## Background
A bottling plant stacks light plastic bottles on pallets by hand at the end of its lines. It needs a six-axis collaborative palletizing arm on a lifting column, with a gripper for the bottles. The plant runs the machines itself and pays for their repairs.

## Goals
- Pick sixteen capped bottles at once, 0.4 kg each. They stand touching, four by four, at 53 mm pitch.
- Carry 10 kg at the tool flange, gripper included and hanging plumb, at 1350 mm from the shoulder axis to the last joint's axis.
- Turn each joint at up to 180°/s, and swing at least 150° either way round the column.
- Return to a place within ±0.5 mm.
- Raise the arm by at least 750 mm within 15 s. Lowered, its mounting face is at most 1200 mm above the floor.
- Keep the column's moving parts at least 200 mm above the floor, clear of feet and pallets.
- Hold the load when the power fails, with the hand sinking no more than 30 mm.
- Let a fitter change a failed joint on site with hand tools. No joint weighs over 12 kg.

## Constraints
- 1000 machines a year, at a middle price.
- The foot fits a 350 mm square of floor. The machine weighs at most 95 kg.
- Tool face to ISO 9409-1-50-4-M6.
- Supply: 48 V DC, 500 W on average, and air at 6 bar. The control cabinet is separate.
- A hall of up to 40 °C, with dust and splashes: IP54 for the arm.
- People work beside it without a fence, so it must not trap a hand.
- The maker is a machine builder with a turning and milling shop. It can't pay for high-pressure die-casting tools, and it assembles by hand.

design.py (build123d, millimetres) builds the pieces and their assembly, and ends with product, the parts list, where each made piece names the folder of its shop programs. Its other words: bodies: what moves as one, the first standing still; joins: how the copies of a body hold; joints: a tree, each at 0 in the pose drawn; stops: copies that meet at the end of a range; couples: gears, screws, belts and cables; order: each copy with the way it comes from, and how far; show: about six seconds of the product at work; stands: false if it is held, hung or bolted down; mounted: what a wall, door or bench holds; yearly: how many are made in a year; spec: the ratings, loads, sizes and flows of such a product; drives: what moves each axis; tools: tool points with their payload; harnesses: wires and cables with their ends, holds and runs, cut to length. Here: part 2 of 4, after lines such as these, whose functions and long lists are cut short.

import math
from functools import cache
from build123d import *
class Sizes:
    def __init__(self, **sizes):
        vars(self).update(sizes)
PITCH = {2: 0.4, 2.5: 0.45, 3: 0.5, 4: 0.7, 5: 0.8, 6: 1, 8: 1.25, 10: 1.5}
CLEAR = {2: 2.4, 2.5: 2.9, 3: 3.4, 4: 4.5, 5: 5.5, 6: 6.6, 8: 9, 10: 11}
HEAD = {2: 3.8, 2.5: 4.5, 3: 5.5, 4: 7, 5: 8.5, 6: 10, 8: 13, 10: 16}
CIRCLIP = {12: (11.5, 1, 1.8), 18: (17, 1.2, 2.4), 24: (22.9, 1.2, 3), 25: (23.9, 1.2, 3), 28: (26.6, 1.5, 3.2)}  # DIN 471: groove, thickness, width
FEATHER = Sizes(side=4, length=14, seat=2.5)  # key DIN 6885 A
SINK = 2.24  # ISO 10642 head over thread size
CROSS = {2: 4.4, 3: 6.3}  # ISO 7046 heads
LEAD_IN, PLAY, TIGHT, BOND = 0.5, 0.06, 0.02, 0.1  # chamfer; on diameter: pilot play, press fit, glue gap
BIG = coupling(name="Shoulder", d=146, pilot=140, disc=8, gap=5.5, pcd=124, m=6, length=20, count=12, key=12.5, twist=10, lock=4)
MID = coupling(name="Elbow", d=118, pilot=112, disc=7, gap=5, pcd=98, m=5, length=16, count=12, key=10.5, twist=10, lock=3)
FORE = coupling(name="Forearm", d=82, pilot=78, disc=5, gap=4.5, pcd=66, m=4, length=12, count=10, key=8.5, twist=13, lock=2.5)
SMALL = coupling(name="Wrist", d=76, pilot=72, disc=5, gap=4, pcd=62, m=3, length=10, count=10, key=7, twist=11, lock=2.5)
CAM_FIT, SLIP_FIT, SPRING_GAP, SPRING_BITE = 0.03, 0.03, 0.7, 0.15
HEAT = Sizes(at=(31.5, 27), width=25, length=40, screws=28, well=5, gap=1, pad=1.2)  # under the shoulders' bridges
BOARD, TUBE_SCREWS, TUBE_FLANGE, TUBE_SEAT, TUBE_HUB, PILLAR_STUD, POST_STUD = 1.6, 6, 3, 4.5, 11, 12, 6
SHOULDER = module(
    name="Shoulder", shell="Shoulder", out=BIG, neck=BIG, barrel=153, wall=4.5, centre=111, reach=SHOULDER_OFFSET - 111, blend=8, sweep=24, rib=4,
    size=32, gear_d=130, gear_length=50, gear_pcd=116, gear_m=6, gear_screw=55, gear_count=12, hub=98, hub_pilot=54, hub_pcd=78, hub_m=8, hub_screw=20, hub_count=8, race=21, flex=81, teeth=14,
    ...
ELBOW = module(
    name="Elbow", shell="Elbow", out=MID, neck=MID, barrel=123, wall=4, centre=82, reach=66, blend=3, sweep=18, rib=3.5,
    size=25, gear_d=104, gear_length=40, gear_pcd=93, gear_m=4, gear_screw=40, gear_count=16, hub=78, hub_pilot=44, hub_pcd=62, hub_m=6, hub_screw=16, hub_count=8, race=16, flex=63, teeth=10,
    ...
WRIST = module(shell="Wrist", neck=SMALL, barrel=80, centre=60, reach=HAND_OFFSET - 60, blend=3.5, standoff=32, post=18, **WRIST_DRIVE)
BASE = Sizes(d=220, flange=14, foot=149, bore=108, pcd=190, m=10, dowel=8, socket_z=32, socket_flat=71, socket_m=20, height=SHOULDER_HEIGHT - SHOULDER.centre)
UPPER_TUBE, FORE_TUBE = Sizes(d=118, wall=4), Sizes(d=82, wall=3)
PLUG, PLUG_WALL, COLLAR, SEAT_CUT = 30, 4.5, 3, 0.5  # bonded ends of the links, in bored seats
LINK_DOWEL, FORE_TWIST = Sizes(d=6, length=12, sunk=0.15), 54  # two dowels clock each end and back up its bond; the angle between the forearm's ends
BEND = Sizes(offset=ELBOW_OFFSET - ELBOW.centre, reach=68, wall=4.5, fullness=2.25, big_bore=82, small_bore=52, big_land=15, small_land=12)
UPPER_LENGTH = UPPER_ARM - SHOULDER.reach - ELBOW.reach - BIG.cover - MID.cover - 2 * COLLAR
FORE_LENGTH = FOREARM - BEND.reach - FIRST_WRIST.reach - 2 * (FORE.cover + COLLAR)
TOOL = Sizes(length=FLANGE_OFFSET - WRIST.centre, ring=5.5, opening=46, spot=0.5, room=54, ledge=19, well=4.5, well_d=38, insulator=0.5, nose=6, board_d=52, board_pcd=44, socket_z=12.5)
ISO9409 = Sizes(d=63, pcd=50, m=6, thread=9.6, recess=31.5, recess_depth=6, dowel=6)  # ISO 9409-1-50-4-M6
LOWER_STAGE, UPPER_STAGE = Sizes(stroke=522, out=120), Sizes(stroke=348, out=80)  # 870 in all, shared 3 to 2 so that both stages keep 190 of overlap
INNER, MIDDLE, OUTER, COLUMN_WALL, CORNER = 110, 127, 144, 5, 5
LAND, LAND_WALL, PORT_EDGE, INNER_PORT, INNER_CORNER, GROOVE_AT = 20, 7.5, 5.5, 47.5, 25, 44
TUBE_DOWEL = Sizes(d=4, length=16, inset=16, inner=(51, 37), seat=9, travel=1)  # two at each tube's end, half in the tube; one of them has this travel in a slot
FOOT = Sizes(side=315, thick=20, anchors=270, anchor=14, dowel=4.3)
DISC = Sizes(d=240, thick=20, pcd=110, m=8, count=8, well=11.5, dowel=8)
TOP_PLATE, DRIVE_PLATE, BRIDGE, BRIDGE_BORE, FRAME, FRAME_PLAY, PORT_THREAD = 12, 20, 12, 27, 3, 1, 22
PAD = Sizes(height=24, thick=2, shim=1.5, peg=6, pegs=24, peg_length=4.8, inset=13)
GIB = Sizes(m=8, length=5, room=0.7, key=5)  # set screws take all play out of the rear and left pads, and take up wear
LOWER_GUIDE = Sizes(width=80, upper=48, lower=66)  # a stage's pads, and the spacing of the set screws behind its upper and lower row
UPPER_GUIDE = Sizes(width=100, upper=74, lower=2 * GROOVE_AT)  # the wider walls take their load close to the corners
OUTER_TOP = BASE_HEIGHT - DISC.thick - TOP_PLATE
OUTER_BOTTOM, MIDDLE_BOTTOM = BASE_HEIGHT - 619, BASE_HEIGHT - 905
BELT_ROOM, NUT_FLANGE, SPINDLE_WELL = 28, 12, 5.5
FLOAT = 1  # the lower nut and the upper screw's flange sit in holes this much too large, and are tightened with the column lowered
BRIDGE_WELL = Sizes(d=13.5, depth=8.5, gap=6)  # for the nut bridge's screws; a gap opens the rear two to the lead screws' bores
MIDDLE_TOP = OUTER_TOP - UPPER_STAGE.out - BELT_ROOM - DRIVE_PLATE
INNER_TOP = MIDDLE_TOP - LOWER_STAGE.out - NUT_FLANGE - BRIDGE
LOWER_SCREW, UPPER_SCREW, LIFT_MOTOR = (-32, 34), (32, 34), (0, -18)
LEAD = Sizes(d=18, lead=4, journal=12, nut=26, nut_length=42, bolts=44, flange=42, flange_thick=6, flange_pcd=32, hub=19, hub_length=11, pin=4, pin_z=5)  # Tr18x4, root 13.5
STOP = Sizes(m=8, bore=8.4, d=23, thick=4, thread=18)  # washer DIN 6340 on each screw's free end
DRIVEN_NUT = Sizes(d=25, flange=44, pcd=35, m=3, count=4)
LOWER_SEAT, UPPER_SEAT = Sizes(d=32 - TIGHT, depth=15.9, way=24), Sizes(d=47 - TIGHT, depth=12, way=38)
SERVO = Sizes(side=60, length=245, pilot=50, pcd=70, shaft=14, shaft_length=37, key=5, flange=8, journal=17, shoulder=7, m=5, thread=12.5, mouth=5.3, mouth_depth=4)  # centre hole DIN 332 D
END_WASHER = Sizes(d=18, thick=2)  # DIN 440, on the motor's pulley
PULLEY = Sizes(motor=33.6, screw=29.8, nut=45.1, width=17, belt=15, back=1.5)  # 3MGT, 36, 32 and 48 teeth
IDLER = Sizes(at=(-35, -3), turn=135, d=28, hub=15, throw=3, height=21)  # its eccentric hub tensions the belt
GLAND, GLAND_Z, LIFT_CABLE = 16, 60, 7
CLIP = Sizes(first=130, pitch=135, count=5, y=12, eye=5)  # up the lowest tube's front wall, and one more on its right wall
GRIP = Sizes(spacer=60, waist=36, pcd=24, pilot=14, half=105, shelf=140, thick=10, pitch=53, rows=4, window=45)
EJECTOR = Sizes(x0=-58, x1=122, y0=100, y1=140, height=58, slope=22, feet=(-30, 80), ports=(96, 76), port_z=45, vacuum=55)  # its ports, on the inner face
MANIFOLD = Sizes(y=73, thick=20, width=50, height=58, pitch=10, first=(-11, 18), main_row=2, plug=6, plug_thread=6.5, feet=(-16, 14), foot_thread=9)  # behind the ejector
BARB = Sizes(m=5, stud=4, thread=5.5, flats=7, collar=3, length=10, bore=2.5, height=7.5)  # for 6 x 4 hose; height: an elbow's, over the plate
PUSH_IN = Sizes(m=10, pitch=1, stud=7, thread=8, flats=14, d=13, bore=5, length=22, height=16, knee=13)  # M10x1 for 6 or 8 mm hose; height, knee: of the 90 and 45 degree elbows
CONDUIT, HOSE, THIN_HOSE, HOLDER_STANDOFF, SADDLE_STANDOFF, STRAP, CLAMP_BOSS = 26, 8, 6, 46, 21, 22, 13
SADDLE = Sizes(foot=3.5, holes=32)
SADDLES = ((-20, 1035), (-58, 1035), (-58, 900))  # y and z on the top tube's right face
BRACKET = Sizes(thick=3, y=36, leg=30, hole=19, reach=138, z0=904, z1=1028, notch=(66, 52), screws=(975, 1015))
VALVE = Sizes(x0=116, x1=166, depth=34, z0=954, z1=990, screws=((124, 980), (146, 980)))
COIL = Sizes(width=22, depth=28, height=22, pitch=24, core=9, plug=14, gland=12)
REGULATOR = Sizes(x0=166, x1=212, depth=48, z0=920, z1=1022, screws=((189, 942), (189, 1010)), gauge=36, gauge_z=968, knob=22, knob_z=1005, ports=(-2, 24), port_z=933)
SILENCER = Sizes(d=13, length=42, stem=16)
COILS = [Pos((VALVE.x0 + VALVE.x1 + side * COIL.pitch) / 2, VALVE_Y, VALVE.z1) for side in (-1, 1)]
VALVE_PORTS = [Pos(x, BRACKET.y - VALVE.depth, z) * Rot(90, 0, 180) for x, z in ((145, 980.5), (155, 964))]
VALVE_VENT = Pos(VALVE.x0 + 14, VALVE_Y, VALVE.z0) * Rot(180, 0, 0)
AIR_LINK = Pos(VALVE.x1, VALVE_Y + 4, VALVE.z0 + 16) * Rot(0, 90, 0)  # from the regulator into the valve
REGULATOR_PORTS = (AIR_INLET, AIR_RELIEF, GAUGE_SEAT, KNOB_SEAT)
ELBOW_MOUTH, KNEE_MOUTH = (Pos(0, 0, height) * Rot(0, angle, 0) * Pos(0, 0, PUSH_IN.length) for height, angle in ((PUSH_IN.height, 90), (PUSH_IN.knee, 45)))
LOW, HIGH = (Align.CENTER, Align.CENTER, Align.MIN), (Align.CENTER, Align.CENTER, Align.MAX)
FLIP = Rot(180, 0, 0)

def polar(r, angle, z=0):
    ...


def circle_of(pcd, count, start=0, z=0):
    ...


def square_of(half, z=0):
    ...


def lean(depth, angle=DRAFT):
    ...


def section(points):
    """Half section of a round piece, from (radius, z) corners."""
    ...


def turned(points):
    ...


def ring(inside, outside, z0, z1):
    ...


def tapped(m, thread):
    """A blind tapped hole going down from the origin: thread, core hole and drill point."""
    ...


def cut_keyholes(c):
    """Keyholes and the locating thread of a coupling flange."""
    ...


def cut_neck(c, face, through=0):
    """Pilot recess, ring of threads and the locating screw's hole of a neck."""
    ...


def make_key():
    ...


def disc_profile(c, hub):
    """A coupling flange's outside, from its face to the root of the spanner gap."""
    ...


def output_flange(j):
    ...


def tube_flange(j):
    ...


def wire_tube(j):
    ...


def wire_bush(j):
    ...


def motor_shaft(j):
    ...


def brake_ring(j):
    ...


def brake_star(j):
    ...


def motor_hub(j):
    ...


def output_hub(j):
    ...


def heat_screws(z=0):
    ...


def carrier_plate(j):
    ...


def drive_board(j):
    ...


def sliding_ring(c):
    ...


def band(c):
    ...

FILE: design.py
def make_shoulder_drive_board():
    return drive_board(SHOULDER)


def make_heat_block():
    """Leads the 12 W of a shoulder's bridge from the board's vias down to the carrier plate and the housing."""
    height = SHOULDER.post - HEAT.gap
    with BuildPart() as part:
        with Locations(HEAT.at):
            Box(HEAT.width, HEAT.length, height, align=LOW)
        with Locations(*heat_screws(height)):
            CounterBoreHole(CLEAR[3] / 2, 3, HEAT.well)
    return part.part


def make_elbow_output_flange():
    return output_flange(ELBOW)


def make_elbow_tube_flange():
    return tube_flange(ELBOW)


def make_elbow_wire_tube():
    return wire_tube(ELBOW)


def make_elbow_wire_bush():
    return wire_bush(ELBOW)


def make_elbow_motor_shaft():
    return motor_shaft(ELBOW)


def make_elbow_brake_ring():
    return brake_ring(ELBOW)


def make_elbow_brake_star():
    return brake_star(ELBOW)


def make_elbow_motor_hub():
    return motor_hub(ELBOW)


def make_elbow_output_hub():
    return output_hub(ELBOW)


def make_elbow_carrier_plate():
    return carrier_plate(ELBOW)


def make_elbow_drive_board():
    return drive_board(ELBOW)


def make_wrist_output_flange():
    return output_flange(WRIST)


def make_wrist_tube_flange():
    return tube_flange(WRIST)


def make_wrist_wire_tube():
    return wire_tube(WRIST)


def make_wrist_wire_bush():
    return wire_bush(WRIST)


def make_wrist_motor_shaft():
    return motor_shaft(WRIST)


def make_wrist_brake_ring():
    return brake_ring(WRIST)


def make_wrist_brake_star():
    return brake_star(WRIST)


def make_wrist_motor_hub():
    return motor_hub(WRIST)


def make_wrist_output_hub():
    return output_hub(WRIST)


def make_wrist_carrier_plate():
    return carrier_plate(WRIST)


def make_wrist_drive_board():
    return drive_board(WRIST)


def make_shoulder_sliding_ring():
    return sliding_ring(BIG)


def make_shoulder_band():
    return band(BIG)


def make_elbow_sliding_ring():
    return sliding_ring(MID)


def make_elbow_band():
    return band(MID)


def make_forearm_sliding_ring():
    return sliding_ring(FORE)


def make_forearm_band():
    return band(FORE)


def make_wrist_sliding_ring():
    return sliding_ring(SMALL)


def make_wrist_band():
    return band(SMALL)


# ======== Base, links and tool end
BASE_FACE = Pos(0, 0, BASE.height) * Rot(0, 0, 90 + BIG.step / 2 - BIG.phase)  # the socket lies between two screws
BASE_SOCKET = Pos(0, -BASE.socket_flat, BASE.socket_z) * Rot(90, 0, 0)


def base_profile():
    r, top = BASE.d / 2, BASE.height + BIG.disc
    return [(BASE.bore / 2, 0), (r - 1, 0), (r, 1), (r, BASE.flange - 3), (r - 3, BASE.flange), (BASE.foot / 2 + 2, BASE.flange), (BASE.foot / 2, BASE.flange + 2),
            (BIG.d / 2, BASE.height - 2), (BIG.d / 2, top), (BASE.bore / 2, top)]


def make_base():
    with BuildPart() as part:
        revolve(section(base_profile()), Axis.Z)
        cut_neck(BIG, BASE_FACE)
        with PolarLocations(BASE.pcd / 2, 4, 45):
            Hole(CLEAR[BASE.m] / 2)
        with PolarLocations(BASE.pcd / 2, 2):  # dowels
            Hole(BASE.dowel / 2 + 0.01)
        with Locations(BASE_SOCKET):
            Cylinder(14, 10, align=LOW, mode=Mode.SUBTRACT)
            Cylinder(BASE.socket_m / 2, 25, align=HIGH, mode=Mode.SUBTRACT)
    return part.part


def make_base_socket():
    """M23 panel socket on an M20 x 1.5 thread."""
    return turned([(0, -12), (BASE.socket_m / 2, -12), (BASE.socket_m / 2, 0), (13, 0), (13, 4), (11.5, 4), (11.5, 18), (9, 18), (9, 6), (0, 6)])


def make_base_plug():
    return turned([(0, 7), (8.9, 7), (8.9, 18), (11.5, 18), (11.5, 8), (14, 8), (14, 28), (12.5, 29), (12.5, 56), (10.5, 58), (10.5, 70), (7, 74), (0, 74)])


def link_end_profile(c, tube):
    plug, bore, seat = tube.d / 2 - tube.wall + SEAT_CUT - BOND, min(c.hub, tube.d - 2 * tube.wall) / 2 - 6, c.cover + COLLAR
    collar = [(c.d / 2, seat - 1.5), (c.d / 2 - 4, seat)] if c.d > tube.d else [(c.d / 2, seat)]
    return [(bore, 0), *disc_profile(c, c.hub), (c.hub / 2, c.spigot), (c.pilot / 2, c.spigot), (c.pilot / 2, c.cover), (c.d / 2, c.cover), *collar, (plug, seat), (plug, seat + PLUG - 1),
            (plug - 1, seat + PLUG), (plug - PLUG_WALL, seat + PLUG), (plug - PLUG_WALL, seat), (bore, seat)]


def link_dowels(tube, z, twist=0):
    """On the tube's outside, looking out."""
    return [Rot(0, 0, twist + angle) * Pos(tube.d / 2, 0, z) * Rot(0, 90, 0) for angle in (90, 270)]


def link_end(c, tube):
    with BuildPart() as part:
        revolve(section(link_end_profile(c, tube)), Axis.Z)
        cut_keyholes(c)
        with Locations(*link_dowels(tube, c.cover + COLLAR + PLUG / 2)):
            Cylinder((LINK_DOWEL.d - TIGHT) / 2, LINK_DOWEL.length, align=HIGH, mode=Mode.SUBTRACT)
    return part.part


def make_upper_arm_root():
    return link_end(BIG, UPPER_TUBE)


def make_upper_arm_head():
    return link_end(MID, UPPER_TUBE)


def make_forearm_end():
    return link_end(FORE, FORE_TUBE)


def tube_profile(tube, length):
    r, bore, deep = tube.d / 2, tube.d / 2 - tube.wall, PLUG + 1
    seat = [(bore + SEAT_CUT + LEAD_IN, 0), (bore + SEAT_CUT, LEAD_IN), (bore + SEAT_CUT, deep), (bore, deep + 2)]
    return [(r, 0), (r, length), *[(x, length - z) for x, z in seat], *seat[::-1]]


def tube_dowels(tube, length, twist):
    return link_dowels(tube, PLUG / 2) + link_dowels(tube, length - PLUG / 2, twist)


def link_tube(tube, length, twist=0):
    with BuildPart() as part:
        revolve(section(tube_profile(tube, length)), Axis.Z)
        with Locations(*tube_dowels(tube, length, twist)):
            Cylinder(LINK_DOWEL.d / 2, LINK_DOWEL.length, mode=Mode.SUBTRACT)
    return part.part


def make_upper_arm_tube():
    return link_tube(UPPER_TUBE, UPPER_LENGTH)


def make_forearm_tube():
    return link_tube(FORE_TUBE, FORE_LENGTH, FORE_TWIST)


BEND_FACE = Location(Plane((BEND.reach, 0, -BEND.offset), x_dir=(0, 0, 1), z_dir=(1, 0, 0))) * Rot(0, 0, -FORE_TWIST)
BEND_TURN = Rot(0, 0, -60)  # the locating screws stand clear of the inside of the bend


@cache
def bend_body(wall=0):
    """The elbow casting's outside, or the room inside it: round sections fanned through a quarter turn."""
    end, top, sections = BEND.reach + FORE.disc, MID.disc, []
    for angle in (0, 22.5, 45, 67.5, 90):
        c, s, _ = (round(v, 9) for v in polar(1, angle))
        inner = Vector(end - (end - MID.d / 2) * c, 0, top - (top + BEND.offset - FORE.d / 2) * s)
        outer = Vector(end - (end + MID.d / 2) * c ** (2 / BEND.fullness), 0, top - (top + BEND.offset + FORE.d / 2) * s ** (2 / BEND.fullness))
        with BuildSketch(Plane((inner + outer) / 2, x_dir=outer - inner, z_dir=(inner - outer).cross(Vector(0, 1, 0)))) as sketch:
            Circle((outer - inner).length / 2 - wall)
        sections.append(sketch.sketch)
    with BuildPart() as body:
        loft(sections)
    return body.part


@cache
def bend_room():
    with BuildPart() as room:
        add(bend_body(BEND.wall))
        split(bisect_by=Plane.XY.offset(-BEND.big_land), keep=Keep.BOTTOM)
        split(bisect_by=Plane(BEND_FACE).offset(-BEND.small_land), keep=Keep.BOTTOM)
        revolve(section(ring(0, BEND.big_bore, -BEND.big_land - 1, 40)), Axis.Z)
        add(BEND_FACE * turned(ring(0, BEND.small_bore, -BEND.small_land - 1, 40)))
    return room.part


def make_elbow_casting():
    with BuildPart() as part:
        add(bend_body())
        add(bend_room(), mode=Mode.SUBTRACT)
        cut_neck(MID, BEND_TURN)
        cut_neck(FORE, BEND_FACE)
    return part.part


TOOL_SCREWS = circle_of(SMALL.pcd + 1, SMALL.count, SMALL.phase + SMALL.step / 2)
TOOL_BOARD_SCREWS = [polar(TOOL.board_pcd / 2, angle) for angle in (-70, 70, 180)]
TOOL_PLUGS = Sizes(power=(-5, 11), bus=(-14, -8), socket=(3, 0))
TOOL_TURN = Rot(0, 0, SMALL.phase + 2 * SMALL.step)  # the socket lies between two screws
TOOL_SOCKET = Pos(SMALL.d / 2 - 1, 0, -TOOL.socket_z) * Rot(0, 90, 0)


def tool_ring_profile():
    r, pilot, end = SMALL.d / 2, (TOOL.room - PLAY) / 2, -TOOL.ring - 2
    return [(TOOL.opening / 2, end), (pilot - LEAD_IN, end), (pilot, end + LEAD_IN), (pilot, -TOOL.ring), (r - 0.3, -TOOL.ring), (r, 0.3 - TOOL.ring), (r, SMALL.disc), (TOOL.opening / 2, SMALL.disc)]


def make_tool_ring():
    with BuildPart() as part:
        revolve(section(tool_ring_profile()), Axis.Z)
        cut_neck(SMALL, Pos(), through=TOOL.ring)
        with Locations(*TOOL_SCREWS):
            CounterSinkHole(CLEAR[3] / 2, CROSS[3] / 2, counter_sink_angle=90)
        with Locations(Pos(SMALL.d / 2 - TOOL.spot, 0, SMALL.disc / 2) * Rot(0, 90, 0)):  # seat of the locating screw's head
            Cylinder((HEAD[SMALL.lock] + 1) / 2, 2 * TOOL.spot, align=LOW, mode=Mode.SUBTRACT)
    return part.part


def tool_body_profile():
    r, nose, room, recess, z = SMALL.d / 2, ISO9409.d / 2, TOOL.room / 2, ISO9409.recess / 2, -TOOL.length
    return [(recess + LEAD_IN, z), (nose - LEAD_IN, z), (nose, z + LEAD_IN), (nose, z + TOOL.nose), (r - 3, z + TOOL.nose), (r, z + TOOL.nose + 2), (r, -TOOL.ring), (room + LEAD_IN, -TOOL.ring),
            (room, -TOOL.ring - LEAD_IN), (room, -TOOL.ledge), (TOOL.well_d / 2, -TOOL.ledge), (TOOL.well_d / 2, -TOOL.ledge - TOOL.well), (0, -TOOL.ledge - TOOL.well), (0, z + ISO9409.recess_depth), (recess, z + ISO9409.recess_depth), (recess, z + LEAD_IN)]


def make_tool_flange():
    with BuildPart() as part:
        revolve(section(tool_body_profile()), Axis.Z)
        with Locations(*circle_of(SMALL.pcd + 1, SMALL.count, SMALL.step / 2, -TOOL.ring)):
            add(tapped(3, 7.5), mode=Mode.SUBTRACT)
        with Locations(*[(x, y, -TOOL.ledge) for x, y, _ in TOOL_BOARD_SCREWS]):
            add(tapped(2.5, 5.5), mode=Mode.SUBTRACT)
        add([Pos(p) * FLIP * tapped(ISO9409.m, ISO9409.thread) for p in circle_of(ISO9409.pcd, 4, 45, -TOOL.length)], mode=Mode.SUBTRACT)
        with Locations((ISO9409.pcd / 2, 0, -TOOL.length)):
            Cylinder(ISO9409.dowel / 2, 7, align=LOW, mode=Mode.SUBTRACT)
        with Locations(TOOL_SOCKET):
            Cylinder(6, 3, align=LOW, mode=Mode.SUBTRACT)
            Cylinder(4, 12, align=HIGH, mode=Mode.SUBTRACT)
    return part.part


def insulator_outline():
    with BuildSketch() as outline:
        Circle(TOOL.room / 2 - 0.3)
        Circle(TOOL.well_d / 2 - 0.5, mode=Mode.SUBTRACT)
        with Locations(*TOOL_BOARD_SCREWS):
            Circle(CLEAR[2.5] / 2, mode=Mode.SUBTRACT)
    return outline.sketch


def make_board_insulator():
    """Between the tool board and its ledge"""
    with BuildPart() as part:
        extrude(insulator_outline(), TOOL.insulator)
    return part.part


def tool_board_outline():
    with BuildSketch() as outline:
        Circle(TOOL.board_d / 2)
    return outline.sketch


def make_tool_board():
    with BuildPart() as part:
        extrude(tool_board_outline(), BOARD)
        with Locations(*TOOL_BOARD_SCREWS):
            Hole(1.35)
    return part.part


def make_tool_socket():
    """M8 eight-pin panel socket under its knurled cap."""
    with BuildPart() as part:
        revolve(section([(0, -9), (4, -9), (4, 0), (5.5, 0), (5.5, 11), (5, 11.5), (0, 11.5)]), Axis.Z)
        with BuildSketch(Plane.XY.offset(2)):
            with PolarLocations(5.6, 18):
                Rectangle(0.6, 0.6, rotation=45)
        extrude(amount=10, mode=Mode.SUBTRACT)
    return part.part


# ======== Column
def ports(side, z=0):
    return square_of(INNER_PORT if side == INNER else side / 2 - PORT_EDGE, z)


def dowel_spots(side, z=0):
    x, y = TUBE_DOWEL.inner if side == INNER else ((side - LAND_WALL) / 2, side / 2 - TUBE_DOWEL.inset)
    return [(x, -y, z), (-x, y, z)]


def dowelled_ends(side, length):
    return [length, 0] if side == INNER else [length]


def column_section(side):
    with BuildSketch() as outline:
        RectangleRounded(side, side, CORNER)
        inside = side - 2 * COLUMN_WALL
        if side == INNER:
            RectangleRounded(inside, inside, INNER_CORNER, mode=Mode.SUBTRACT)
        else:  # thick corners for the screw ports, tracks for the pads between them
            RectangleRounded(side - 2 * LAND_WALL, side - 2 * LAND_WALL, CORNER + 1, mode=Mode.SUBTRACT)
            with PolarLocations(GIB.room / 2, 2, 90, 180):
                RectangleRounded(inside + GIB.room, side - 2 * LAND, 1, mode=Mode.SUBTRACT)
        if side == OUTER:
            with PolarLocations(side / 2, 4):
                with GridLocations(0, 2 * GROOVE_AT, 1, 2):
                    Circle(1.2, mode=Mode.SUBTRACT)
        with Locations(*ports(side)):
            Circle(3.4 if side == INNER else 2.5, mode=Mode.SUBTRACT)
    return outline.sketch


def pad_places(side, z):
    """On the front, right, rear and left face, looking out. The last two have the set screws."""
    return [Rot(0, 0, 90 * k) * Pos(0, -side / 2, z) * Rot(90, 0, 0) for k in range(4)]


def guide_of(side, inside=False):
    """The guide whose pads a tube carries, outside at its top or inside at its bottom."""
    return UPPER_GUIDE if side == (OUTER if inside else MIDDLE) else LOWER_GUIDE


def pairs(faces, spacing):
    return [place * Pos(x, 0, 0) for place in faces for x in (-spacing / 2, spacing / 2)]


def bracket_holes():
    spots = [(y, z + dz, 4) for y, z in SADDLES for dz in (-SADDLE.holes / 2, SADDLE.holes / 2)] + [(BRACKET.y + BRACKET.hole, z, 5) for z in BRACKET.screws]
    return [(Pos(OUTER / 2, y, z - OUTER_BOTTOM) * Rot(0, 90, 0), m) for y, z, m in spots]


def wall_holes(side, length):
    """Place, diameter and pitch (0 if plain) of each hole through a tube's wall."""
    top, bottom = guide_of(side), guide_of(side, True)
    rows = [(length - PAD.inset, top.upper)] * (side != OUTER) + [(PAD.inset, bottom.lower)] * (side != INNER)
    holes = [(place, PAD.peg, 0) for z, _ in rows for place in pairs(pad_places(side, z), PAD.pegs)]
    holes += [(place, GIB.m, PITCH[GIB.m]) for z, spacing in rows for place in pairs(pad_places(side, z)[2:], spacing)]
    if side == INNER:
        return holes + [(Pos(0, side / 2, GLAND_Z - FOOT.thick) * Rot(-90, 0, 0), GLAND, 1.5)]
    overlap = INNER_TOP - MIDDLE_BOTTOM - LOWER_STAGE.stroke + LOWER_STAGE.out if side == MIDDLE else MIDDLE_TOP - OUTER_BOTTOM - UPPER_STAGE.stroke + UPPER_STAGE.out
    holes += [(place, PAD.peg, 0) for place in pairs(pad_places(side, overlap - PAD.inset)[2:], bottom.upper)]  # at full height a key reaches the next tube's set screws here
    return holes + [(place, m, PITCH[m]) for place, m in bracket_holes()] * (side == OUTER)


def column_tube(side, length):
    with BuildPart() as part:
        extrude(column_section(side), length)
        with Locations(*ports(side), *ports(side, length)):
            Cylinder(4 if side == INNER else 3, 2 * PORT_THREAD, mode=Mode.SUBTRACT)
        with Locations(*[at for z in dowelled_ends(side, length) for at in dowel_spots(side, z)]):
            Cylinder((TUBE_DOWEL.d - TIGHT) / 2, TUBE_DOWEL.length + 2, mode=Mode.SUBTRACT)
        for place, d, _ in wall_holes(side, length):
            with Locations(place):
                Cylinder(d / 2, LAND_WALL + 0.5, align=HIGH, mode=Mode.SUBTRACT)
    return part.part


def make_inner_tube():
    return column_tube(INNER, INNER_TOP - FOOT.thick)


def make_middle_tube():
    return column_tube(MIDDLE, MIDDLE_TOP - MIDDLE_BOTTOM)


def make_outer_tube():
    return column_tube(OUTER, OUTER_TOP - OUTER_BOTTOM)


def pad_outline(guide):
    with BuildSketch() as outline:
        RectangleRounded(guide.width, PAD.height, 3)
    return outline.sketch


def pad_shim(guide):
    """Steel backing of a pad, on which the set screws bear."""
    with BuildPart() as part:
        extrude(pad_outline(guide), PAD.shim)
        with GridLocations(PAD.pegs, 0, 2, 1):
            Hole(PAD.peg / 2 + 0.1)
        with GridLocations(guide.upper, 0, 2, 1):
            Hole(GIB.key / 2)
    return part.part


def make_pad_shim():
    return pad_shim(LOWER_GUIDE)


def make_wide_pad_shim():
    return pad_shim(UPPER_GUIDE)


def guide_pad(guide):
    with BuildPart() as part:
        extrude(pad_outline(guide), PAD.thick, taper=10)
        with BuildSketch():
            with GridLocations(PAD.pegs, 0, 2, 1):
                Circle(PAD.peg / 2)
        extrude(amount=-PAD.shim - PAD.peg_length, taper=0.5)
        with BuildSketch(Plane.XY.offset(-PAD.shim - PAD.peg_length)):  # the pegs are cored
            with GridLocations(PAD.pegs, 0, 2, 1):
                Circle(PAD.peg / 4)
        extrude(amount=PAD.peg_length, taper=1, mode=Mode.SUBTRACT)
        with GridLocations(guide.upper, 0, 2, 1):
            Hole(GIB.key / 2)
    return part.part


def make_guide_pad():
    return guide_pad(LOWER_GUIDE)


def make_wide_guide_pad():
    return guide_pad(UPPER_GUIDE)


def guide_frame(side, guided):
    """Wiper frame under a moving tube."""
    with BuildPart() as part:
        with BuildSketch():
            RectangleRounded(side + 2, side + 2, CORNER + 1)
            RectangleRounded(guided + FRAME_PLAY, guided + FRAME_PLAY, CORNER, mode=Mode.SUBTRACT)
            with Locations(*ports(side)):
                Circle(CLEAR[6] / 2, mode=Mode.SUBTRACT)
        extrude(amount=-FRAME)
    return part.part


def make_middle_guide_frame():
    return guide_frame(MIDDLE, INNER)


def make_outer_guide_frame():
    return guide_frame(OUTER, MIDDLE)


def sink(m, points, flip=False):
    with Locations(*[Pos(p) * FLIP if flip else Pos(p) for p in points]):
        add(turned([(0, 0), (SINK * m / 2, 0), (CLEAR[m] / 2, (CLEAR[m] - SINK * m) / 2), (CLEAR[m] / 2, -30), (0, -30)]), mode=Mode.SUBTRACT)


def plate_outline(side, corner=CORNER):
    with BuildSketch() as outline:
        RectangleRounded(side, side, corner)
    return outline.sketch


def cut_dowel_seats(side):
    """In the underside of a plate on a tube's end: a reamed hole places it, and a slot that points at that hole clocks it"""
    hole, (x, y, _) = dowel_spots(side)
    with BuildSketch(mode=Mode.PRIVATE) as seats:
        with Locations(hole):
            Circle((TUBE_DOWEL.d + TIGHT) / 2)
        with Locations((x, y)):
            SlotCenterToCenter(TUBE_DOWEL.travel, TUBE_DOWEL.d + PLAY, rotation=math.degrees(math.atan2(y, x)))
    extrude(seats.sketch, TUBE_DOWEL.seat, mode=Mode.SUBTRACT)


def make_foot():
    with BuildPart() as part:
        extrude(plate_outline(FOOT.side, 20), FOOT.thick)
        with Locations(*square_of(FOOT.anchors / 2)):
            Hole(FOOT.anchor / 2)
        sink(8, ports(INNER), flip=True)
        with Locations(*dowel_spots(INNER, FOOT.thick)):  # the dowels lead it into place, and the countersunk screws centre it
            Hole(FOOT.dowel / 2, TUBE_DOWEL.seat)
    return part.part


def nut_screws(z=0):
    return [(LOWER_SCREW[0] + x, LOWER_SCREW[1] + y, z) for x, y, _ in circle_of(LEAD.bolts, 2, 45)]


def bridge_outline():
    with BuildSketch() as outline:
        RectangleRounded(INNER, INNER, CORNER)
        with Locations((0, -INNER / 2)):  # the motor and its cable pass here
            RectangleRounded(SERVO.side + 6, INNER + SERVO.side + 2 * LIFT_MOTOR[1] + 4, 4, mode=Mode.SUBTRACT)
        SlotCenterToCenter(50, 22, rotation=90, mode=Mode.SUBTRACT)
    return outline.sketch


def bridge_gaps():
    """On each lead screw's bore, toward the corner screw beside it."""
    ways = [(Vector(x, y, BRIDGE), Vector(math.copysign(INNER_PORT, x) - x, INNER_PORT - y).normalized()) for x, y in (LOWER_SCREW, UPPER_SCREW)]
    return [tuple(centre + toward * BRIDGE_BORE / 2) for centre, toward in ways]


def make_nut_bridge():
    with BuildPart() as part:
        extrude(bridge_outline(), BRIDGE)
        with Locations(LOWER_SCREW, UPPER_SCREW):
            Hole(BRIDGE_BORE / 2)
        with Locations(*nut_screws()):
            Hole(2.5)
        with Locations(*ports(INNER, BRIDGE)):
            CounterBoreHole(CLEAR[8] / 2, BRIDGE_WELL.d / 2, BRIDGE_WELL.depth)
        with Locations(*bridge_gaps()):
            Hole(BRIDGE_WELL.gap / 2, BRIDGE_WELL.depth)
        cut_dowel_seats(INNER)
    return part.part


def servo_screws(z=0):
    return [(LIFT_MOTOR[0] + x, LIFT_MOTOR[1] + y, z) for x, y, _ in circle_of(SERVO.pcd, 4, 45)]


IDLER_PLACE = Pos(*IDLER.at, DRIVE_PLATE) * Rot(0, 0, IDLER.turn)
IDLER_SCREW = tuple((IDLER_PLACE * Pos(IDLER.throw, 0, 0)).position)


def make_drive_plate():
    with BuildPart() as part:
        extrude(plate_outline(MIDDLE), DRIVE_PLATE)
        with Locations(LIFT_MOTOR):
            Hole(SERVO.pilot / 2)
        with Locations(Pos(*LOWER_SCREW, 0) * FLIP):  # bearing 3201
            CounterBoreHole(LOWER_SEAT.way / 2, LOWER_SEAT.d / 2, LOWER_SEAT.depth)
        with Locations((*UPPER_SCREW, DRIVE_PLATE)):  # bearing 6005
            CounterBoreHole(UPPER_SEAT.way / 2, UPPER_SEAT.d / 2, UPPER_SEAT.depth)
        with Locations(*servo_screws(), IDLER_SCREW):
            Hole(2.5)
        with Locations(*ports(MIDDLE)):
            Hole(CLEAR[6] / 2)
        with Locations(*nut_screws()):  # the lower nut finds its place on the screw, and is then tightened through these
            Hole(CLEAR[5] / 2)
        cut_dowel_seats(MIDDLE)
    return part.part


def spindle_screws(z=0):
    return [(UPPER_SCREW[0] + x, UPPER_SCREW[1] + y, z) for x, y, _ in circle_of(LEAD.flange_pcd, 3, 45)]


def disc_screws(z=0):
    return circle_of(DISC.pcd, DISC.count, 180 / DISC.count, z)


def make_top_plate():
    with BuildPart() as part:
        extrude(plate_outline(OUTER), TOP_PLATE)
        with Locations(*ports(OUTER, TOP_PLATE)):
            CounterBoreHole(CLEAR[6] / 2, 7, 6.5)
        cut_dowel_seats(OUTER)
        with Locations(*disc_screws()):
            Hole(DISC.m / 2)
        with PolarLocations(DISC.pcd / 2, 2):
            Hole((DISC.dowel - TIGHT) / 2)
        with Locations(UPPER_SCREW):
            Hole((LEAD.hub + FLOAT) / 2)
        with Locations(*spindle_screws(TOP_PLATE)):
            CounterBoreHole((5 + FLOAT) / 2, 5, SPINDLE_WELL)
    return part.part


def disc_plate_profile():
    r = DISC.d / 2
    return [(0, 0), (r - 1, 0), (r, 1), (r, DISC.thick - 1), (r - 1, DISC.thick), (0, DISC.thick)]


def make_adapter_disc():
    with BuildPart() as part:
        revolve(section(disc_plate_profile()), Axis.Z)
        with PolarLocations(BASE.pcd / 2, 4, 45):
            Hole(BASE.m / 2)
        with PolarLocations(BASE.pcd / 2, 2):
            Hole(BASE.dowel / 2 - 0.01)
        with Locations(*disc_screws(DISC.thick)):
            CounterBoreHole(CLEAR[DISC.m] / 2, 7, DISC.well)
        with PolarLocations(DISC.pcd / 2, 2):
            Hole((DISC.dowel + TIGHT) / 2)
    return part.part


def make_lift_motor():
    with BuildPart() as part:
        with BuildSketch():
            RectangleRounded(SERVO.side, SERVO.side, 5)
        extrude(amount=-SERVO.length)
        with BuildSketch(Plane.XY.offset(-SERVO.flange)):  # corners open for the screws
            with Locations(*square_of(SERVO.side / 2)):
                RectangleRounded(21, 21, 5)
        extrude(amount=-SERVO.length, mode=Mode.SUBTRACT)
        Cylinder((SERVO.pilot - PLAY) / 2, 3, align=LOW)
        Cylinder(SERVO.journal / 2 + 0.05, 60, mode=Mode.SUBTRACT)
        with PolarLocations(SERVO.pcd / 2, 4, 45):
            Hole(CLEAR[5] / 2)
    return part.part

def make_lift_motor_shaft():
    r, journal, top = (SERVO.shaft - SLIP_FIT) / 2, SERVO.journal / 2, SERVO.shaft_length
    with BuildPart() as part:
        revolve(section([(0, -29.9), (journal, -29.9), (journal, SERVO.shoulder), (r, SERVO.shoulder), (r, top - LEAD_IN), (r - LEAD_IN, top), (0, top)]), Axis.Z)
        add(Pos(0, 0, top) * tapped(SERVO.m, SERVO.thread), mode=Mode.SUBTRACT)
        with Locations((0, 0, top)):
            Hole(SERVO.mouth / 2, SERVO.mouth_depth)
        with Locations((SERVO.shaft / 2 - 0.5, 0, DRIVE_PLATE)):  # key DIN 6885, 5 x 5 x 16
            Box(SERVO.key, SERVO.key, 16, align=LOW)
    return part.part


def driven_nut_screws(z=0):
    return circle_of(DRIVEN_NUT.pcd, DRIVEN_NUT.count, 45, z)


def make_pulley(d, shaft, hub, key=0, boss=0, tight=TIGHT / 2):
    """Flanged below only, so that the belt goes on from above. The teeth are"""
    r, bore, top = d / 2, (shaft - tight) / 2, PULLEY.width + 1
    with BuildPart() as part:
        revolve(section([(bore, -boss), (hub / 2, -boss), (hub / 2, 1), (r + 2, 1), (r + 2, 1.6), (r, 1.6), (r, top), (bore, top)]), Axis.Z)
        if key:
            with Locations((shaft / 2 - 0.2, 0)):
                Box(key, key, 2 * top, mode=Mode.SUBTRACT)
        else:
            with Locations(*driven_nut_screws(top)):
                Cylinder(DRIVEN_NUT.m / 2, 10, align=HIGH, mode=Mode.SUBTRACT)
    return part.part


def make_end_washer():
    return turned(ring(CLEAR[SERVO.m], END_WASHER.d, 0, END_WASHER.thick))


def make_idler_hub():
    with BuildPart() as part:
        Cylinder(IDLER.hub / 2, PULLEY.width + 1.2, align=LOW)
        with BuildSketch(Plane.XY.offset(IDLER.height)):
            RegularPolygon(8.5, 6, major_radius=False)
        extrude(amount=PULLEY.width + 1.2 - IDLER.height)
        with Locations((IDLER.throw, 0)):
            Hole(CLEAR[5] / 2)
    return part.part


def make_idler_roller():
    """Its flange keeps the belt down."""
    bore, r, top = IDLER.hub / 2 + 0.05, IDLER.d / 2, PULLEY.width + 1
    return turned([(bore, 1), (r, 1), (r, top - 0.6), (r + 2, top - 0.6), (r + 2, top), (bore, top)])


def key_place(shaft):
    return Pos(shaft / 2 - FEATHER.seat, 0, PULLEY.width / 2 + 0.5) * Rot(0, 90, 0)


def belt_loop(extra):
    wheels = [(Vector(at), d / 2 + extra) for at, d in ((LIFT_MOTOR, PULLEY.motor), (UPPER_SCREW, PULLEY.nut), (LOWER_SCREW, PULLEY.screw), (IDLER.at, -IDLER.d - 2 * PULLEY.back))]
    spans = []
    for (a, ra), (b, rb) in zip(wheels, wheels[1:] + wheels[:1]):
        normal = (b - a).normalized().rotate(Axis.Z, -math.degrees(math.acos((ra - rb) / (b - a).length)))
        spans.append((a + normal * ra, b + normal * rb))
    with BuildSketch() as loop:
        with BuildLine():
            for (start, end), (following, _) in zip(spans, spans[1:] + spans[:1]):
                Line(start, end)
                TangentArc(end, following, tangent=end - start)
        make_face()
    return loop.sketch


def make_belt():
    with BuildPart() as part:
        extrude(belt_loop(PULLEY.back), PULLEY.belt)
        extrude(belt_loop(0), PULLEY.belt, mode=Mode.SUBTRACT)
    return part.part


LOWER_END, UPPER_END = -LEAD.nut_length - LOWER_STAGE.stroke, -LEAD.flange_thick - LEAD.nut_length - UPPER_STAGE.stroke
NUT_TOP = BELT_ROOM - LEAD.flange_thick
CROSS_PIN = Pos(0, 0, LEAD.pin_z) * Rot(0, 90, 0)


def make_stop_washer():
    return turned(ring(STOP.bore, STOP.d, -STOP.thick, 0))


def make_lower_lead_screw():
    """It turns, and carries the drive plate on its shoulder, which the thread's root leaves whole."""
    r, clip, (groove, thick, _) = (LEAD.journal + TIGHT / 2) / 2, DRIVE_PLATE + PULLEY.width + 1, CIRCLIP[LEAD.journal]
    with BuildPart() as part:
        revolve(section([(0, clip + 4), (r - LEAD_IN, clip + 4), (r, clip + 3), (r, 0), (LEAD.d / 2, 0), (LEAD.d / 2, LOWER_END), (0, LOWER_END)]), Axis.Z)
        revolve(section(ring(groove, LEAD.d, clip, clip + thick + 0.1)), Axis.Z, mode=Mode.SUBTRACT)
        add(Pos(0, 0, DRIVE_PLATE) * key_place(LEAD.journal) * make_key(), mode=Mode.SUBTRACT)
        add(Pos(0, 0, LOWER_END) * FLIP * tapped(STOP.m, STOP.thread), mode=Mode.SUBTRACT)
    return part.part


def make_lower_nut():
    with BuildPart() as part:
        with BuildSketch():
            Circle(LEAD.nut / 2 + 3)
            SlotCenterToCenter(LEAD.bolts, 12, rotation=45)
        extrude(amount=NUT_FLANGE)
        Cylinder(LEAD.nut / 2, LEAD.nut_length - NUT_FLANGE, align=HIGH)
        Hole(LEAD.d / 2 + 0.05)
        with Locations(*circle_of(LEAD.bolts, 2, 45, NUT_FLANGE)):
            CounterBoreHole((5 + FLOAT) / 2, 4.75, 6)
    return part.part


def make_upper_lead_screw():
    """It doesn't turn; its spigot is pinned in the screw flange."""
    r, top, shoulder = (LEAD.journal - SLIP_FIT) / 2, LEAD.hub_length - LEAD_IN, -LEAD.flange_thick
    with BuildPart() as part:
        revolve(section([(0, top), (r - LEAD_IN, top), (r, top - LEAD_IN), (r, shoulder), (LEAD.d / 2, shoulder), (LEAD.d / 2, UPPER_END), (0, UPPER_END)]), Axis.Z)
        with Locations(CROSS_PIN):
            Hole((LEAD.pin - TIGHT) / 2)
        add(Pos(0, 0, UPPER_END) * FLIP * tapped(STOP.m, STOP.thread), mode=Mode.SUBTRACT)
    return part.part


def screw_flange_profile():
    bore, hub, top, low = LEAD.journal / 2, LEAD.hub / 2, LEAD.hub_length, -LEAD.flange_thick
    return [(bore, top), (hub - LEAD_IN, top), (hub, top - LEAD_IN), (hub, 0), (LEAD.flange / 2, 0), (LEAD.flange / 2, low), (bore, low)]


def make_screw_flange():
    """Carries the top plate on the upper lead screw; z = 0 under the plate."""
    with BuildPart() as part:
        revolve(section(screw_flange_profile()), Axis.Z)
        with PolarLocations(LEAD.flange_pcd / 2, 3, 45):
            Hole(2.5)
        with Locations(CROSS_PIN):
            Hole(LEAD.pin / 2)
    return part.part


def upper_nut_profile():
    bore, r, rim, low, seat = LEAD.d / 2 + 0.05, (DRIVEN_NUT.d + TIGHT / 2) / 2, DRIVEN_NUT.flange / 2, NUT_TOP - LEAD.nut_length, PULLEY.width + 1
    return [(bore, low), (r - LEAD_IN, low), (r, low + 1), (r, seat), (rim, seat), (rim, NUT_TOP), (bore, NUT_TOP)]


def make_upper_nut():
    """It turns in the drive plate, its flange screwed to the pulley; z = 0 on the plate."""
    groove, thick, _ = CIRCLIP[DRIVEN_NUT.d]
    with BuildPart() as part:
        revolve(section(upper_nut_profile()), Axis.Z)
        revolve(section(ring(groove, DRIVEN_NUT.d + 1, -UPPER_SEAT.depth - thick - 0.1, -UPPER_SEAT.depth)), Axis.Z, mode=Mode.SUBTRACT)
        with Locations(*driven_nut_screws(NUT_TOP)):
            CounterSinkHole(CLEAR[DRIVEN_NUT.m] / 2, SINK * DRIVEN_NUT.m / 2, counter_sink_angle=90)
    return part.part


def make_gland():
    bore = LIFT_CABLE / 2 + 0.3
    with BuildPart() as part:
        revolve(section([(bore, -8), (GLAND / 2, -8), (GLAND / 2, 3.5), (7.6, 3.5), (7.6, 5.5), (10.6, 5.5), (10.6, 19), (7.6, 25), (bore, 25)]), Axis.Z)
        with BuildSketch():
            RegularPolygon(9.5, 6, major_radius=False)
            Circle(5, mode=Mode.SUBTRACT)
        extrude(amount=3.5)
    return part.part


def make_cable_clip():
    with BuildPart() as part:
        Box(10, 16, 1.2, align=LOW)
        with BuildSketch(Plane.XZ):
            with Locations((0, CLIP.eye)):
                Circle(LIFT_CABLE / 2 + 1.2)
                Circle(LIFT_CABLE / 2 + 0.1, mode=Mode.SUBTRACT)
        extrude(amount=4, both=True)
    return part.part


# ======== Gripper. Origin on the tool flange, z up, x away from the column.
CUPS = [((a - 1.5) * GRIP.pitch, (b - 1.5) * GRIP.pitch) for a in range(GRIP.rows) for b in range(GRIP.rows)]
WINDOWS = [(a * GRIP.pitch, b * GRIP.pitch) for a in (-1, 0, 1) for b in (-1, 0, 1, 2) if a or b < 0]
GALLERIES, BARB_ROWS = ([first + k * MANIFOLD.pitch for k in range(GRIP.rows)] for first in MANIFOLD.first)
BARB_SEATS = [Pos(-MANIFOLD.thick / 2, y, z) * Rot(0, -90, 0) for z in BARB_ROWS for y in GALLERIES]
MANIFOLD_INLET = Pos(0, -MANIFOLD.width / 2, BARB_ROWS[MANIFOLD.main_row]) * Rot(90, 0, 0)
EJECTOR_Y = (EJECTOR.y0 + EJECTOR.y1) / 2
EJECTOR_PORTS = [Pos(x, EJECTOR.y0, EJECTOR.port_z) * Rot(90, 0, 25) for x in EJECTOR.ports]
VACUUM_PORT = Pos(EJECTOR.vacuum, EJECTOR.y0, BARB_ROWS[MANIFOLD.main_row]) * Rot(90, 0, 0)
DECK_SCREWS = [(x, EJECTOR_Y) for x in EJECTOR.feet] + [(0, MANIFOLD.y + y) for y in MANIFOLD.feet]


def spacer_profile():
    pilot, waist, z, r = (ISO9409.recess - PLAY) / 2, GRIP.waist / 2, -GRIP.spacer, (GRIP.pilot - PLAY) / 2
    return [(0, z - 3), (r - LEAD_IN, z - 3), (r, z - 3 + LEAD_IN), (r, z), (waist, z), (waist, -9), (waist + 1, -8), (ISO9409.d / 2, -8), (ISO9409.d / 2, 0), (pilot, 0), (pilot, 3.5), (pilot - LEAD_IN, 4), (0, 4)]


def make_gripper_spacer():
    with BuildPart() as part:
        revolve(section(spacer_profile()), Axis.Z)
        with PolarLocations(ISO9409.pcd / 2, 4, 45):
            Hole(CLEAR[ISO9409.m] / 2)
        with Locations((ISO9409.pcd / 2, 0)):
            Hole(ISO9409.dowel / 2 - 0.01)
        add([Pos(p) * FLIP * tapped(5, 11) for p in circle_of(GRIP.pcd, 4, 0, -GRIP.spacer)], mode=Mode.SUBTRACT)
    return part.part


def gripper_outline():
    with BuildSketch() as outline:
        with Locations((0, (GRIP.shelf - GRIP.half) / 2)):
            RectangleRounded(2 * GRIP.half, GRIP.half + GRIP.shelf, 6)
    return outline.sketch


def make_gripper_plate():
    with BuildPart() as part:
        extrude(gripper_outline(), -GRIP.thick)
        Hole(GRIP.pilot / 2)
        with PolarLocations(GRIP.pcd / 2, 4):
            Hole(CLEAR[5] / 2)
        with Locations(*WINDOWS):
            Hole(GRIP.window / 2)
        with Locations(*CUPS):
            Hole(BARB.m / 2)
        with Locations(*DECK_SCREWS):
            Hole(CLEAR[4] / 2)
    return part.part


def make_suction_cup():
    return turned([(1.25, 5), (2.5, 5), (2.5, 0), (6, 0), (6, -4), (4.5, -4), (4.5, -13), (9, -14), (10.5, -18), (10.5, -23), (8.5, -26), (11, -29.5), (8.5, -33), (11, -36.5), (9, -39), (11.5, -43),
                   (10.5, -43), (7.5, -39), (9, -36.5), (7, -33), (9, -29.5), (7, -26), (7, -22), (1.25, -22)])


def barb_profile(root):
    tip = root + BARB.length - BARB.collar
    return [(2, root), (2, tip - 3.5), (2.4, tip - 3.5), (1.8, tip), (BARB.bore / 2, tip)]


def make_hose_barb():
    b = BARB
    with BuildPart() as part:
        with BuildSketch():
            RegularPolygon(b.flats / 2, 6, major_radius=False)
            Circle(b.m / 2, mode=Mode.SUBTRACT)
        extrude(amount=b.collar)
        revolve(section([(b.bore / 2, -b.stud), (b.m / 2, -b.stud), (b.m / 2, b.collar), *barb_profile(b.collar)]), Axis.Z)
    return part.part


def make_hose_elbow():
    b, r, outlet = BARB, BARB.flats / 2 + 1, Pos(0, 0, BARB.height) * Rot(0, 90, 0)
    with BuildPart() as part:
        revolve(section([(0, -b.stud), (b.m / 2, -b.stud), (b.m / 2, 0), (r, 0), (r, b.height + r), (0, b.height + r)]), Axis.Z)
        add(outlet * turned([(b.bore / 2, 0), (THIN_HOSE / 2, 0), (THIN_HOSE / 2, b.m), *barb_profile(b.m)]))
        add(outlet * turned(ring(0, b.bore, 0, b.length)), mode=Mode.SUBTRACT)
        revolve(section(ring(0, b.bore + 0.3, -b.stud, b.height + 2)), Axis.Z, mode=Mode.SUBTRACT)
    return part.part


def air_port():
    """The thread for a push-in fitting, going down from the origin."""
    return turned(ring(0, PUSH_IN.m, -PUSH_IN.thread, 0))


def make_ejector():
    e = EJECTOR
    with BuildPart() as part:
        with BuildSketch(Plane.XZ.offset(-e.y0)):
            Polygon((e.x0 + 6, 0), (e.x1 - 6, 0), (e.x1, 14), (e.x1 - e.slope, e.height), (e.x0 + e.slope, e.height), (e.x0, 14), align=None)
        extrude(amount=e.y0 - e.y1)
        fillet(part.edges(), 3)
        with Locations(*[(x, EJECTOR_Y) for x in e.feet]):
            Cylinder(2, 11, align=LOW, mode=Mode.SUBTRACT)
        add([port * air_port() for port in (*EJECTOR_PORTS, VACUUM_PORT)], mode=Mode.SUBTRACT)
    return part.part


def gallery(m, core, thread, depth):
    """A drilled passage going down from the origin, with a thread in its mouth."""
    return turned([(0, 0), (m / 2, 0), (m / 2, -thread), (core / 2, -thread), (core / 2, -depth), (0, -depth - lean(core / 2, 20))])


def manifold_passages():
    """Name, mouths, thread, pitch, thread length and depth: the main gallery, four upright ones across it, and four outlets from each of these."""
    m = MANIFOLD
    return [("main gallery", [MANIFOLD_INLET], PUSH_IN.m, PUSH_IN.pitch, PUSH_IN.thread + 1, m.width / 2 + GALLERIES[-1] + 1),
            ("upright galleries", [Pos(0, y, m.height) for y in GALLERIES], m.plug, PITCH[m.plug], m.plug_thread, m.height - BARB_ROWS[0] + 3),
            ("outlets", BARB_SEATS, BARB.m, PITCH[BARB.m], BARB.thread, m.thick / 2)]


def make_manifold():
    """Origin on the gripper plate."""
    m = MANIFOLD
    with BuildPart() as part:
        Box(m.thick, m.width, m.height, align=LOW)
        for _, mouths, size, pitch, thread, depth in manifold_passages():
            add([mouth * gallery(size, size - pitch, thread, depth) for mouth in mouths], mode=Mode.SUBTRACT)
        add([Pos(0, y, 0) * FLIP * tapped(4, m.foot_thread) for y in m.feet], mode=Mode.SUBTRACT)
    return part.part


# ======== Conduit holders and valve unit
def make_band_clamp(tube):
    """Stainless band with its tightening bolt, and a boss for the holder toward +x."""
    r = tube.d / 2
    with BuildPart() as part:
        Cylinder(r + 1, STRAP)
        with Locations(Pos(r, 0, 0) * Rot(0, 90, 0)):
            Cylinder(8, CLAMP_BOSS, align=LOW)
        with Locations(Rot(0, 0, -45) * Pos(r + 5, 0, 0)):
            with GridLocations(0, 22, 1, 2):
                Cylinder(6, STRAP - 2)
            Cylinder(3, 48, rotation=(90, 0, 0))
            with Locations((0, 21, 0)):
                Cylinder(5, 6, rotation=(90, 0, 0))
        Hole(r)
        with Locations(Pos(r + 2, 0, 0) * Rot(0, 90, 0)):
            Cylinder(4, CLAMP_BOSS, align=LOW, mode=Mode.SUBTRACT)
    return part.part


def conduit_eye(z):
    with BuildSketch(Plane.XZ) as eye:
        with Locations((0, z)):
            Circle(CONDUIT / 2 + 5)
            with Locations((0, CONDUIT / 2 + 7)):  # the latch
                RectangleRounded(14, 10, 2)
            Circle(CONDUIT / 2, mode=Mode.SUBTRACT)
    return eye.sketch


def make_conduit_holder():
    z = HOLDER_STANDOFF - CLAMP_BOSS
    with BuildPart() as part:
        revolve(section([(0, -9), (4, -9), (4, 0), (9, 0), (9, z - CONDUIT / 2 - 2), (0, z - CONDUIT / 2 - 2)]), Axis.Z)
        extrude(conduit_eye(z), 10, both=True)
    return part.part


def make_conduit_saddle():
    with BuildPart() as part:
        with BuildSketch():
            RectangleRounded(18, 44, 4)
        extrude(amount=SADDLE.foot)
        extrude(conduit_eye(SADDLE_STANDOFF), 10, both=True)
        with GridLocations(0, SADDLE.holes, 1, 2):
            Hole(CLEAR[4] / 2)
    return part.part


def make_valve_bracket():
    """Bent from sheet, in the column's frame: a leg on the top tube and a wing for the valve and the regulator."""
    b, x = BRACKET, OUTER / 2
    with BuildPart() as part:
        with BuildSketch(Plane.XY.offset(b.z0)) as angle:
            Polygon((x, b.y), (x + b.reach, b.y), (x + b.reach, b.y + b.thick), (x + b.thick, b.y + b.thick), (x + b.thick, b.y + b.leg), (x, b.y + b.leg), align=None)
            fillet(angle.vertices().sort_by_distance((x + b.thick, b.y + b.thick))[0], b.thick)
            fillet(angle.vertices().sort_by_distance((x, b.y))[0], 2 * b.thick)
        extrude(amount=b.z1 - b.z0)
        with Locations((x, b.y, b.z0)):
            Box(2 * b.notch[0], 2 * b.reach, 2 * b.notch[1], mode=Mode.SUBTRACT)
        with Locations(*[Pos(x, b.y + b.hole, z) * Rot(0, 90, 0) for z in b.screws]):
            Hole(CLEAR[5] / 2)
        with Locations(*[Pos(u, b.y, z) * Rot(90, 0, 0) for unit in (VALVE, REGULATOR) for u, z in unit.screws]):
            Hole(CLEAR[4] / 2)
    return part.part


def valve_block(unit):
    with BuildPart() as part:
        with Locations(((unit.x0 + unit.x1) / 2, BRACKET.y - unit.depth / 2, unit.z0)):
            Box(unit.x1 - unit.x0, unit.depth, unit.z1 - unit.z0, align=LOW)
        fillet(part.edges(), 2)
        with Locations(*[Pos(x, BRACKET.y, z) * Rot(90, 0, 0) for x, z in unit.screws]):
            Cylinder(2, 9, align=LOW, mode=Mode.SUBTRACT)
        with Locations(AIR_LINK):
            Cylinder(6, 16, mode=Mode.SUBTRACT)
    return part.part


def make_solenoid_valve():
    with BuildPart() as part:
        add(valve_block(VALVE))
        add([port * air_port() for port in (*VALVE_PORTS, VALVE_VENT)], mode=Mode.SUBTRACT)
        with Locations(*COILS):  # the pilots' armature tubes
            Cylinder(COIL.core / 2, COIL.height - 2, align=LOW)
        with BuildSketch(Plane.XZ.offset(VALVE.depth - BRACKET.y)):  # manual overrides
            with Locations((VALVE.x0 + 9, (VALVE.z0 + VALVE.z1) / 2)):
                with GridLocations(0, 16, 1, 2):
                    Circle(3.5)
                    Circle(2.5, mode=Mode.SUBTRACT)
                    Rectangle(6, 1)
        extrude(amount=-1.5, mode=Mode.SUBTRACT)
    return part.part


def coil_outline():
    with BuildSketch() as outline:
        RectangleRounded(COIL.width, COIL.depth, 3)
    return outline.sketch


def make_valve_coil():
    with BuildPart() as part:
        extrude(coil_outline(), COIL.height)
        chamfer(part.edges().group_by(Axis.Z)[0], 1)
        Hole(COIL.core / 2)
    return part.part


def make_coil_plug():
    """Its cable leaves toward -y."""
    c = COIL
    with BuildPart() as part:
        extrude(coil_outline(), c.plug)
        fillet(part.edges().group_by(Axis.Z)[-1], 2)
        with BuildSketch(Plane.XZ.offset(c.depth / 2)):
            with Locations((0, c.plug / 2)):
                RegularPolygon(4.5, 6, major_radius=False)
        extrude(amount=c.gland / 2)
        with Locations(Pos(0, -c.depth / 2, c.plug / 2) * Rot(90, 0, 0)):
            Cone(4, 3, c.gland, align=LOW)
        with BuildSketch(Plane.XY.offset(c.plug)):  # its screw
            Circle(3.5)
            Circle(2.8, mode=Mode.SUBTRACT)
            Rectangle(6, 0.8)
        extrude(amount=-1.5, mode=Mode.SUBTRACT)
    return part.part


def make_regulator():
    with BuildPart() as part:
        add(valve_block(REGULATOR))
        add([port * air_port() for port in REGULATOR_PORTS], mode=Mode.SUBTRACT)
    return part.part


REGULATOR_STEM = [(0, -PUSH_IN.stud), (PUSH_IN.m / 2, -PUSH_IN.stud), (PUSH_IN.m / 2, 0)]  # of gauge and knob


def make_regulator_gauge():
    r = REGULATOR.gauge / 2
    with BuildPart() as part:
        revolve(section([*REGULATOR_STEM, (r, 0), (r, 4), (r - 1, 5), (r - 2.5, 5), (r - 3, 3), (0, 3)]), Axis.Z)
        with BuildSketch(Plane.XY.offset(3)):  # a tick for each bar
            with PolarLocations(r - 5.5, 9, 45, 270, endpoint=True):
                Rectangle(3, 0.6)
        extrude(amount=-0.3, mode=Mode.SUBTRACT)
        with BuildSketch(Plane.XY.offset(3)):  # the hand
            Circle(2)
            Rectangle(r - 7.5, 1, rotation=112.5, align=(Align.MIN, Align.CENTER))
        extrude(amount=1)
    return part.part


def make_regulator_knob():
    r = REGULATOR.knob / 2
    with BuildPart() as part:
        revolve(section([*REGULATOR_STEM, (r - 2, 0), (r - 2, 2), (r, 2), (r, 9), (r - 1, 10), (0, 10)]), Axis.Z)
        with PolarLocations(r + 0.5, 12, 15):
            Hole(1.3)
    return part.part


def make_air_nipple():
    return turned(ring(7, 12, -8, 8))


def fitting_nut(height):
    """A push-in fitting's stud and hexagon."""
    p = PUSH_IN
    with BuildPart() as part:
        with BuildSketch():
            RegularPolygon(p.flats / 2, 6, major_radius=False)
        extrude(amount=height)
        Cylinder(p.m / 2, p.stud, align=HIGH)
    return part.part


def fitting_socket():
    """Its body and release ring."""
    p = PUSH_IN
    return turned([(0, 0), (p.d / 2, 0), (p.d / 2, p.length - 2.5), (5, p.length - 2.5), (5, p.length - 1), (6, p.length - 1), (6, p.length), (0, p.length)])


def hose_seat(hose=HOSE):
    p, stop = PUSH_IN, PUSH_IN.length - SILENCER.stem
    return turned([(0, 0), (p.bore / 2, 0), (p.bore / 2, stop), (hose / 2, stop), (hose / 2, p.length), (0, p.length)])


def make_air_fitting():
    with BuildPart() as part:
        add([fitting_nut(7), fitting_socket()])
        add(hose_seat(), mode=Mode.SUBTRACT)
        Cylinder(PUSH_IN.bore / 2, PUSH_IN.stud, align=HIGH, mode=Mode.SUBTRACT)
    return part.part


def make_air_elbow(hose):
    p, outlet = PUSH_IN, ELBOW_MOUTH * Pos(0, 0, -PUSH_IN.length)
    with BuildPart() as part:
        Cylinder(p.d / 2 + 0.25, p.height + p.d / 2 + 2, align=LOW, rotation=(0, 0, 180))
        fillet(part.edges().group_by(Axis.Z)[-1], 1.5)
        add([fitting_nut(6), outlet * fitting_socket()])
        add(outlet * hose_seat(hose), mode=Mode.SUBTRACT)
        revolve(section(ring(0, p.bore + 1, -p.stud, p.height + 3)), Axis.Z, mode=Mode.SUBTRACT)
    return part.part


def make_air_knee():
    p, outlet = PUSH_IN, KNEE_MOUTH * Pos(0, 0, -PUSH_IN.length)
    with BuildPart() as part:
        add(fitting_nut(p.knee - 4))
        with Locations(Pos(0, 0, p.knee) * Rot(90, 0, 160)):
            Sphere(p.d / 2 + 0.75)
        add(outlet * fitting_socket())
        with Locations(Pos(0, 0, p.knee) * Rot(90, 0, 160)):
            Sphere(p.bore / 2 + 1, mode=Mode.SUBTRACT)
        add(outlet * hose_seat(THIN_HOSE), mode=Mode.SUBTRACT)
        revolve(section(ring(0, p.bore, -p.stud, p.knee)), Axis.Z, mode=Mode.SUBTRACT)
    return part.part


def make_silencer():
    s, r = SILENCER, SILENCER.d / 2
    return turned([(3, -s.stem), (HOSE / 2, -s.stem), (HOSE / 2, 4), (r, 6), (r, 10), (r - 0.5, 10), (r - 0.5, s.length - 3), (r, s.length - 3), (r, s.length - 1), (r - 1, s.length), (0, s.length), (0, s.length - 3), (3, s.length - 3)])


def make_vent_silencer():
    with BuildPart() as part:
        add(fitting_nut(4))
        with Locations((0, 0, 4)):
            Cone(6, 4.5, 8, align=LOW)
        Cylinder(3, 2 * PUSH_IN.thread, mode=Mode.SUBTRACT)
    return part.part


# ======== Layout: where each copy stands, the body it moves with, what holds it, and its step of the order
places, bodies, pieces = {}, {"frame": []}, {}
joins, joints, couples, drives, stops, harnesses = [], [], [], [], [], []
UP, DOWN = (0, 0, 1), (0, 0, -1)
ORANGE, BLACK, ANODISED = "#e8741e paint", "#161616 plastic", "#18181a anodised aluminium"
WORLD = Pos()


def point(frame, *at):
    return [round(v, 4) for v in (frame * Pos(*at)).position]


def way(frame, *along):
    return [round(v, 8) for v in (frame * Pos(*along)).position - frame.position]


def put(piece, body, *where):
    """Sets copies of a piece, and gives their names."""
    first = len(places.setdefault(piece, []))
    places[piece] += where
    names = [f"{piece}-{first + k + 1}" for k in range(len(where))]
    bodies.setdefault(body, []).extend(names)
    return names


def copies(piece, solid):
    return [place * solid for place in places[piece]]


def made(piece, material, finish):
    pieces[piece] = {"folder": piece.lower().replace(" ", "_"), "material": material, "finish": finish}
    return piece


def bought(piece, what, finish=None, material=None, grams=None, threads=None, **more):
    pieces[piece] = {k: v for k, v in dict(bought=what, finish=finish, material=material, grams=grams, threads=threads, **more).items() if v}
    return piece
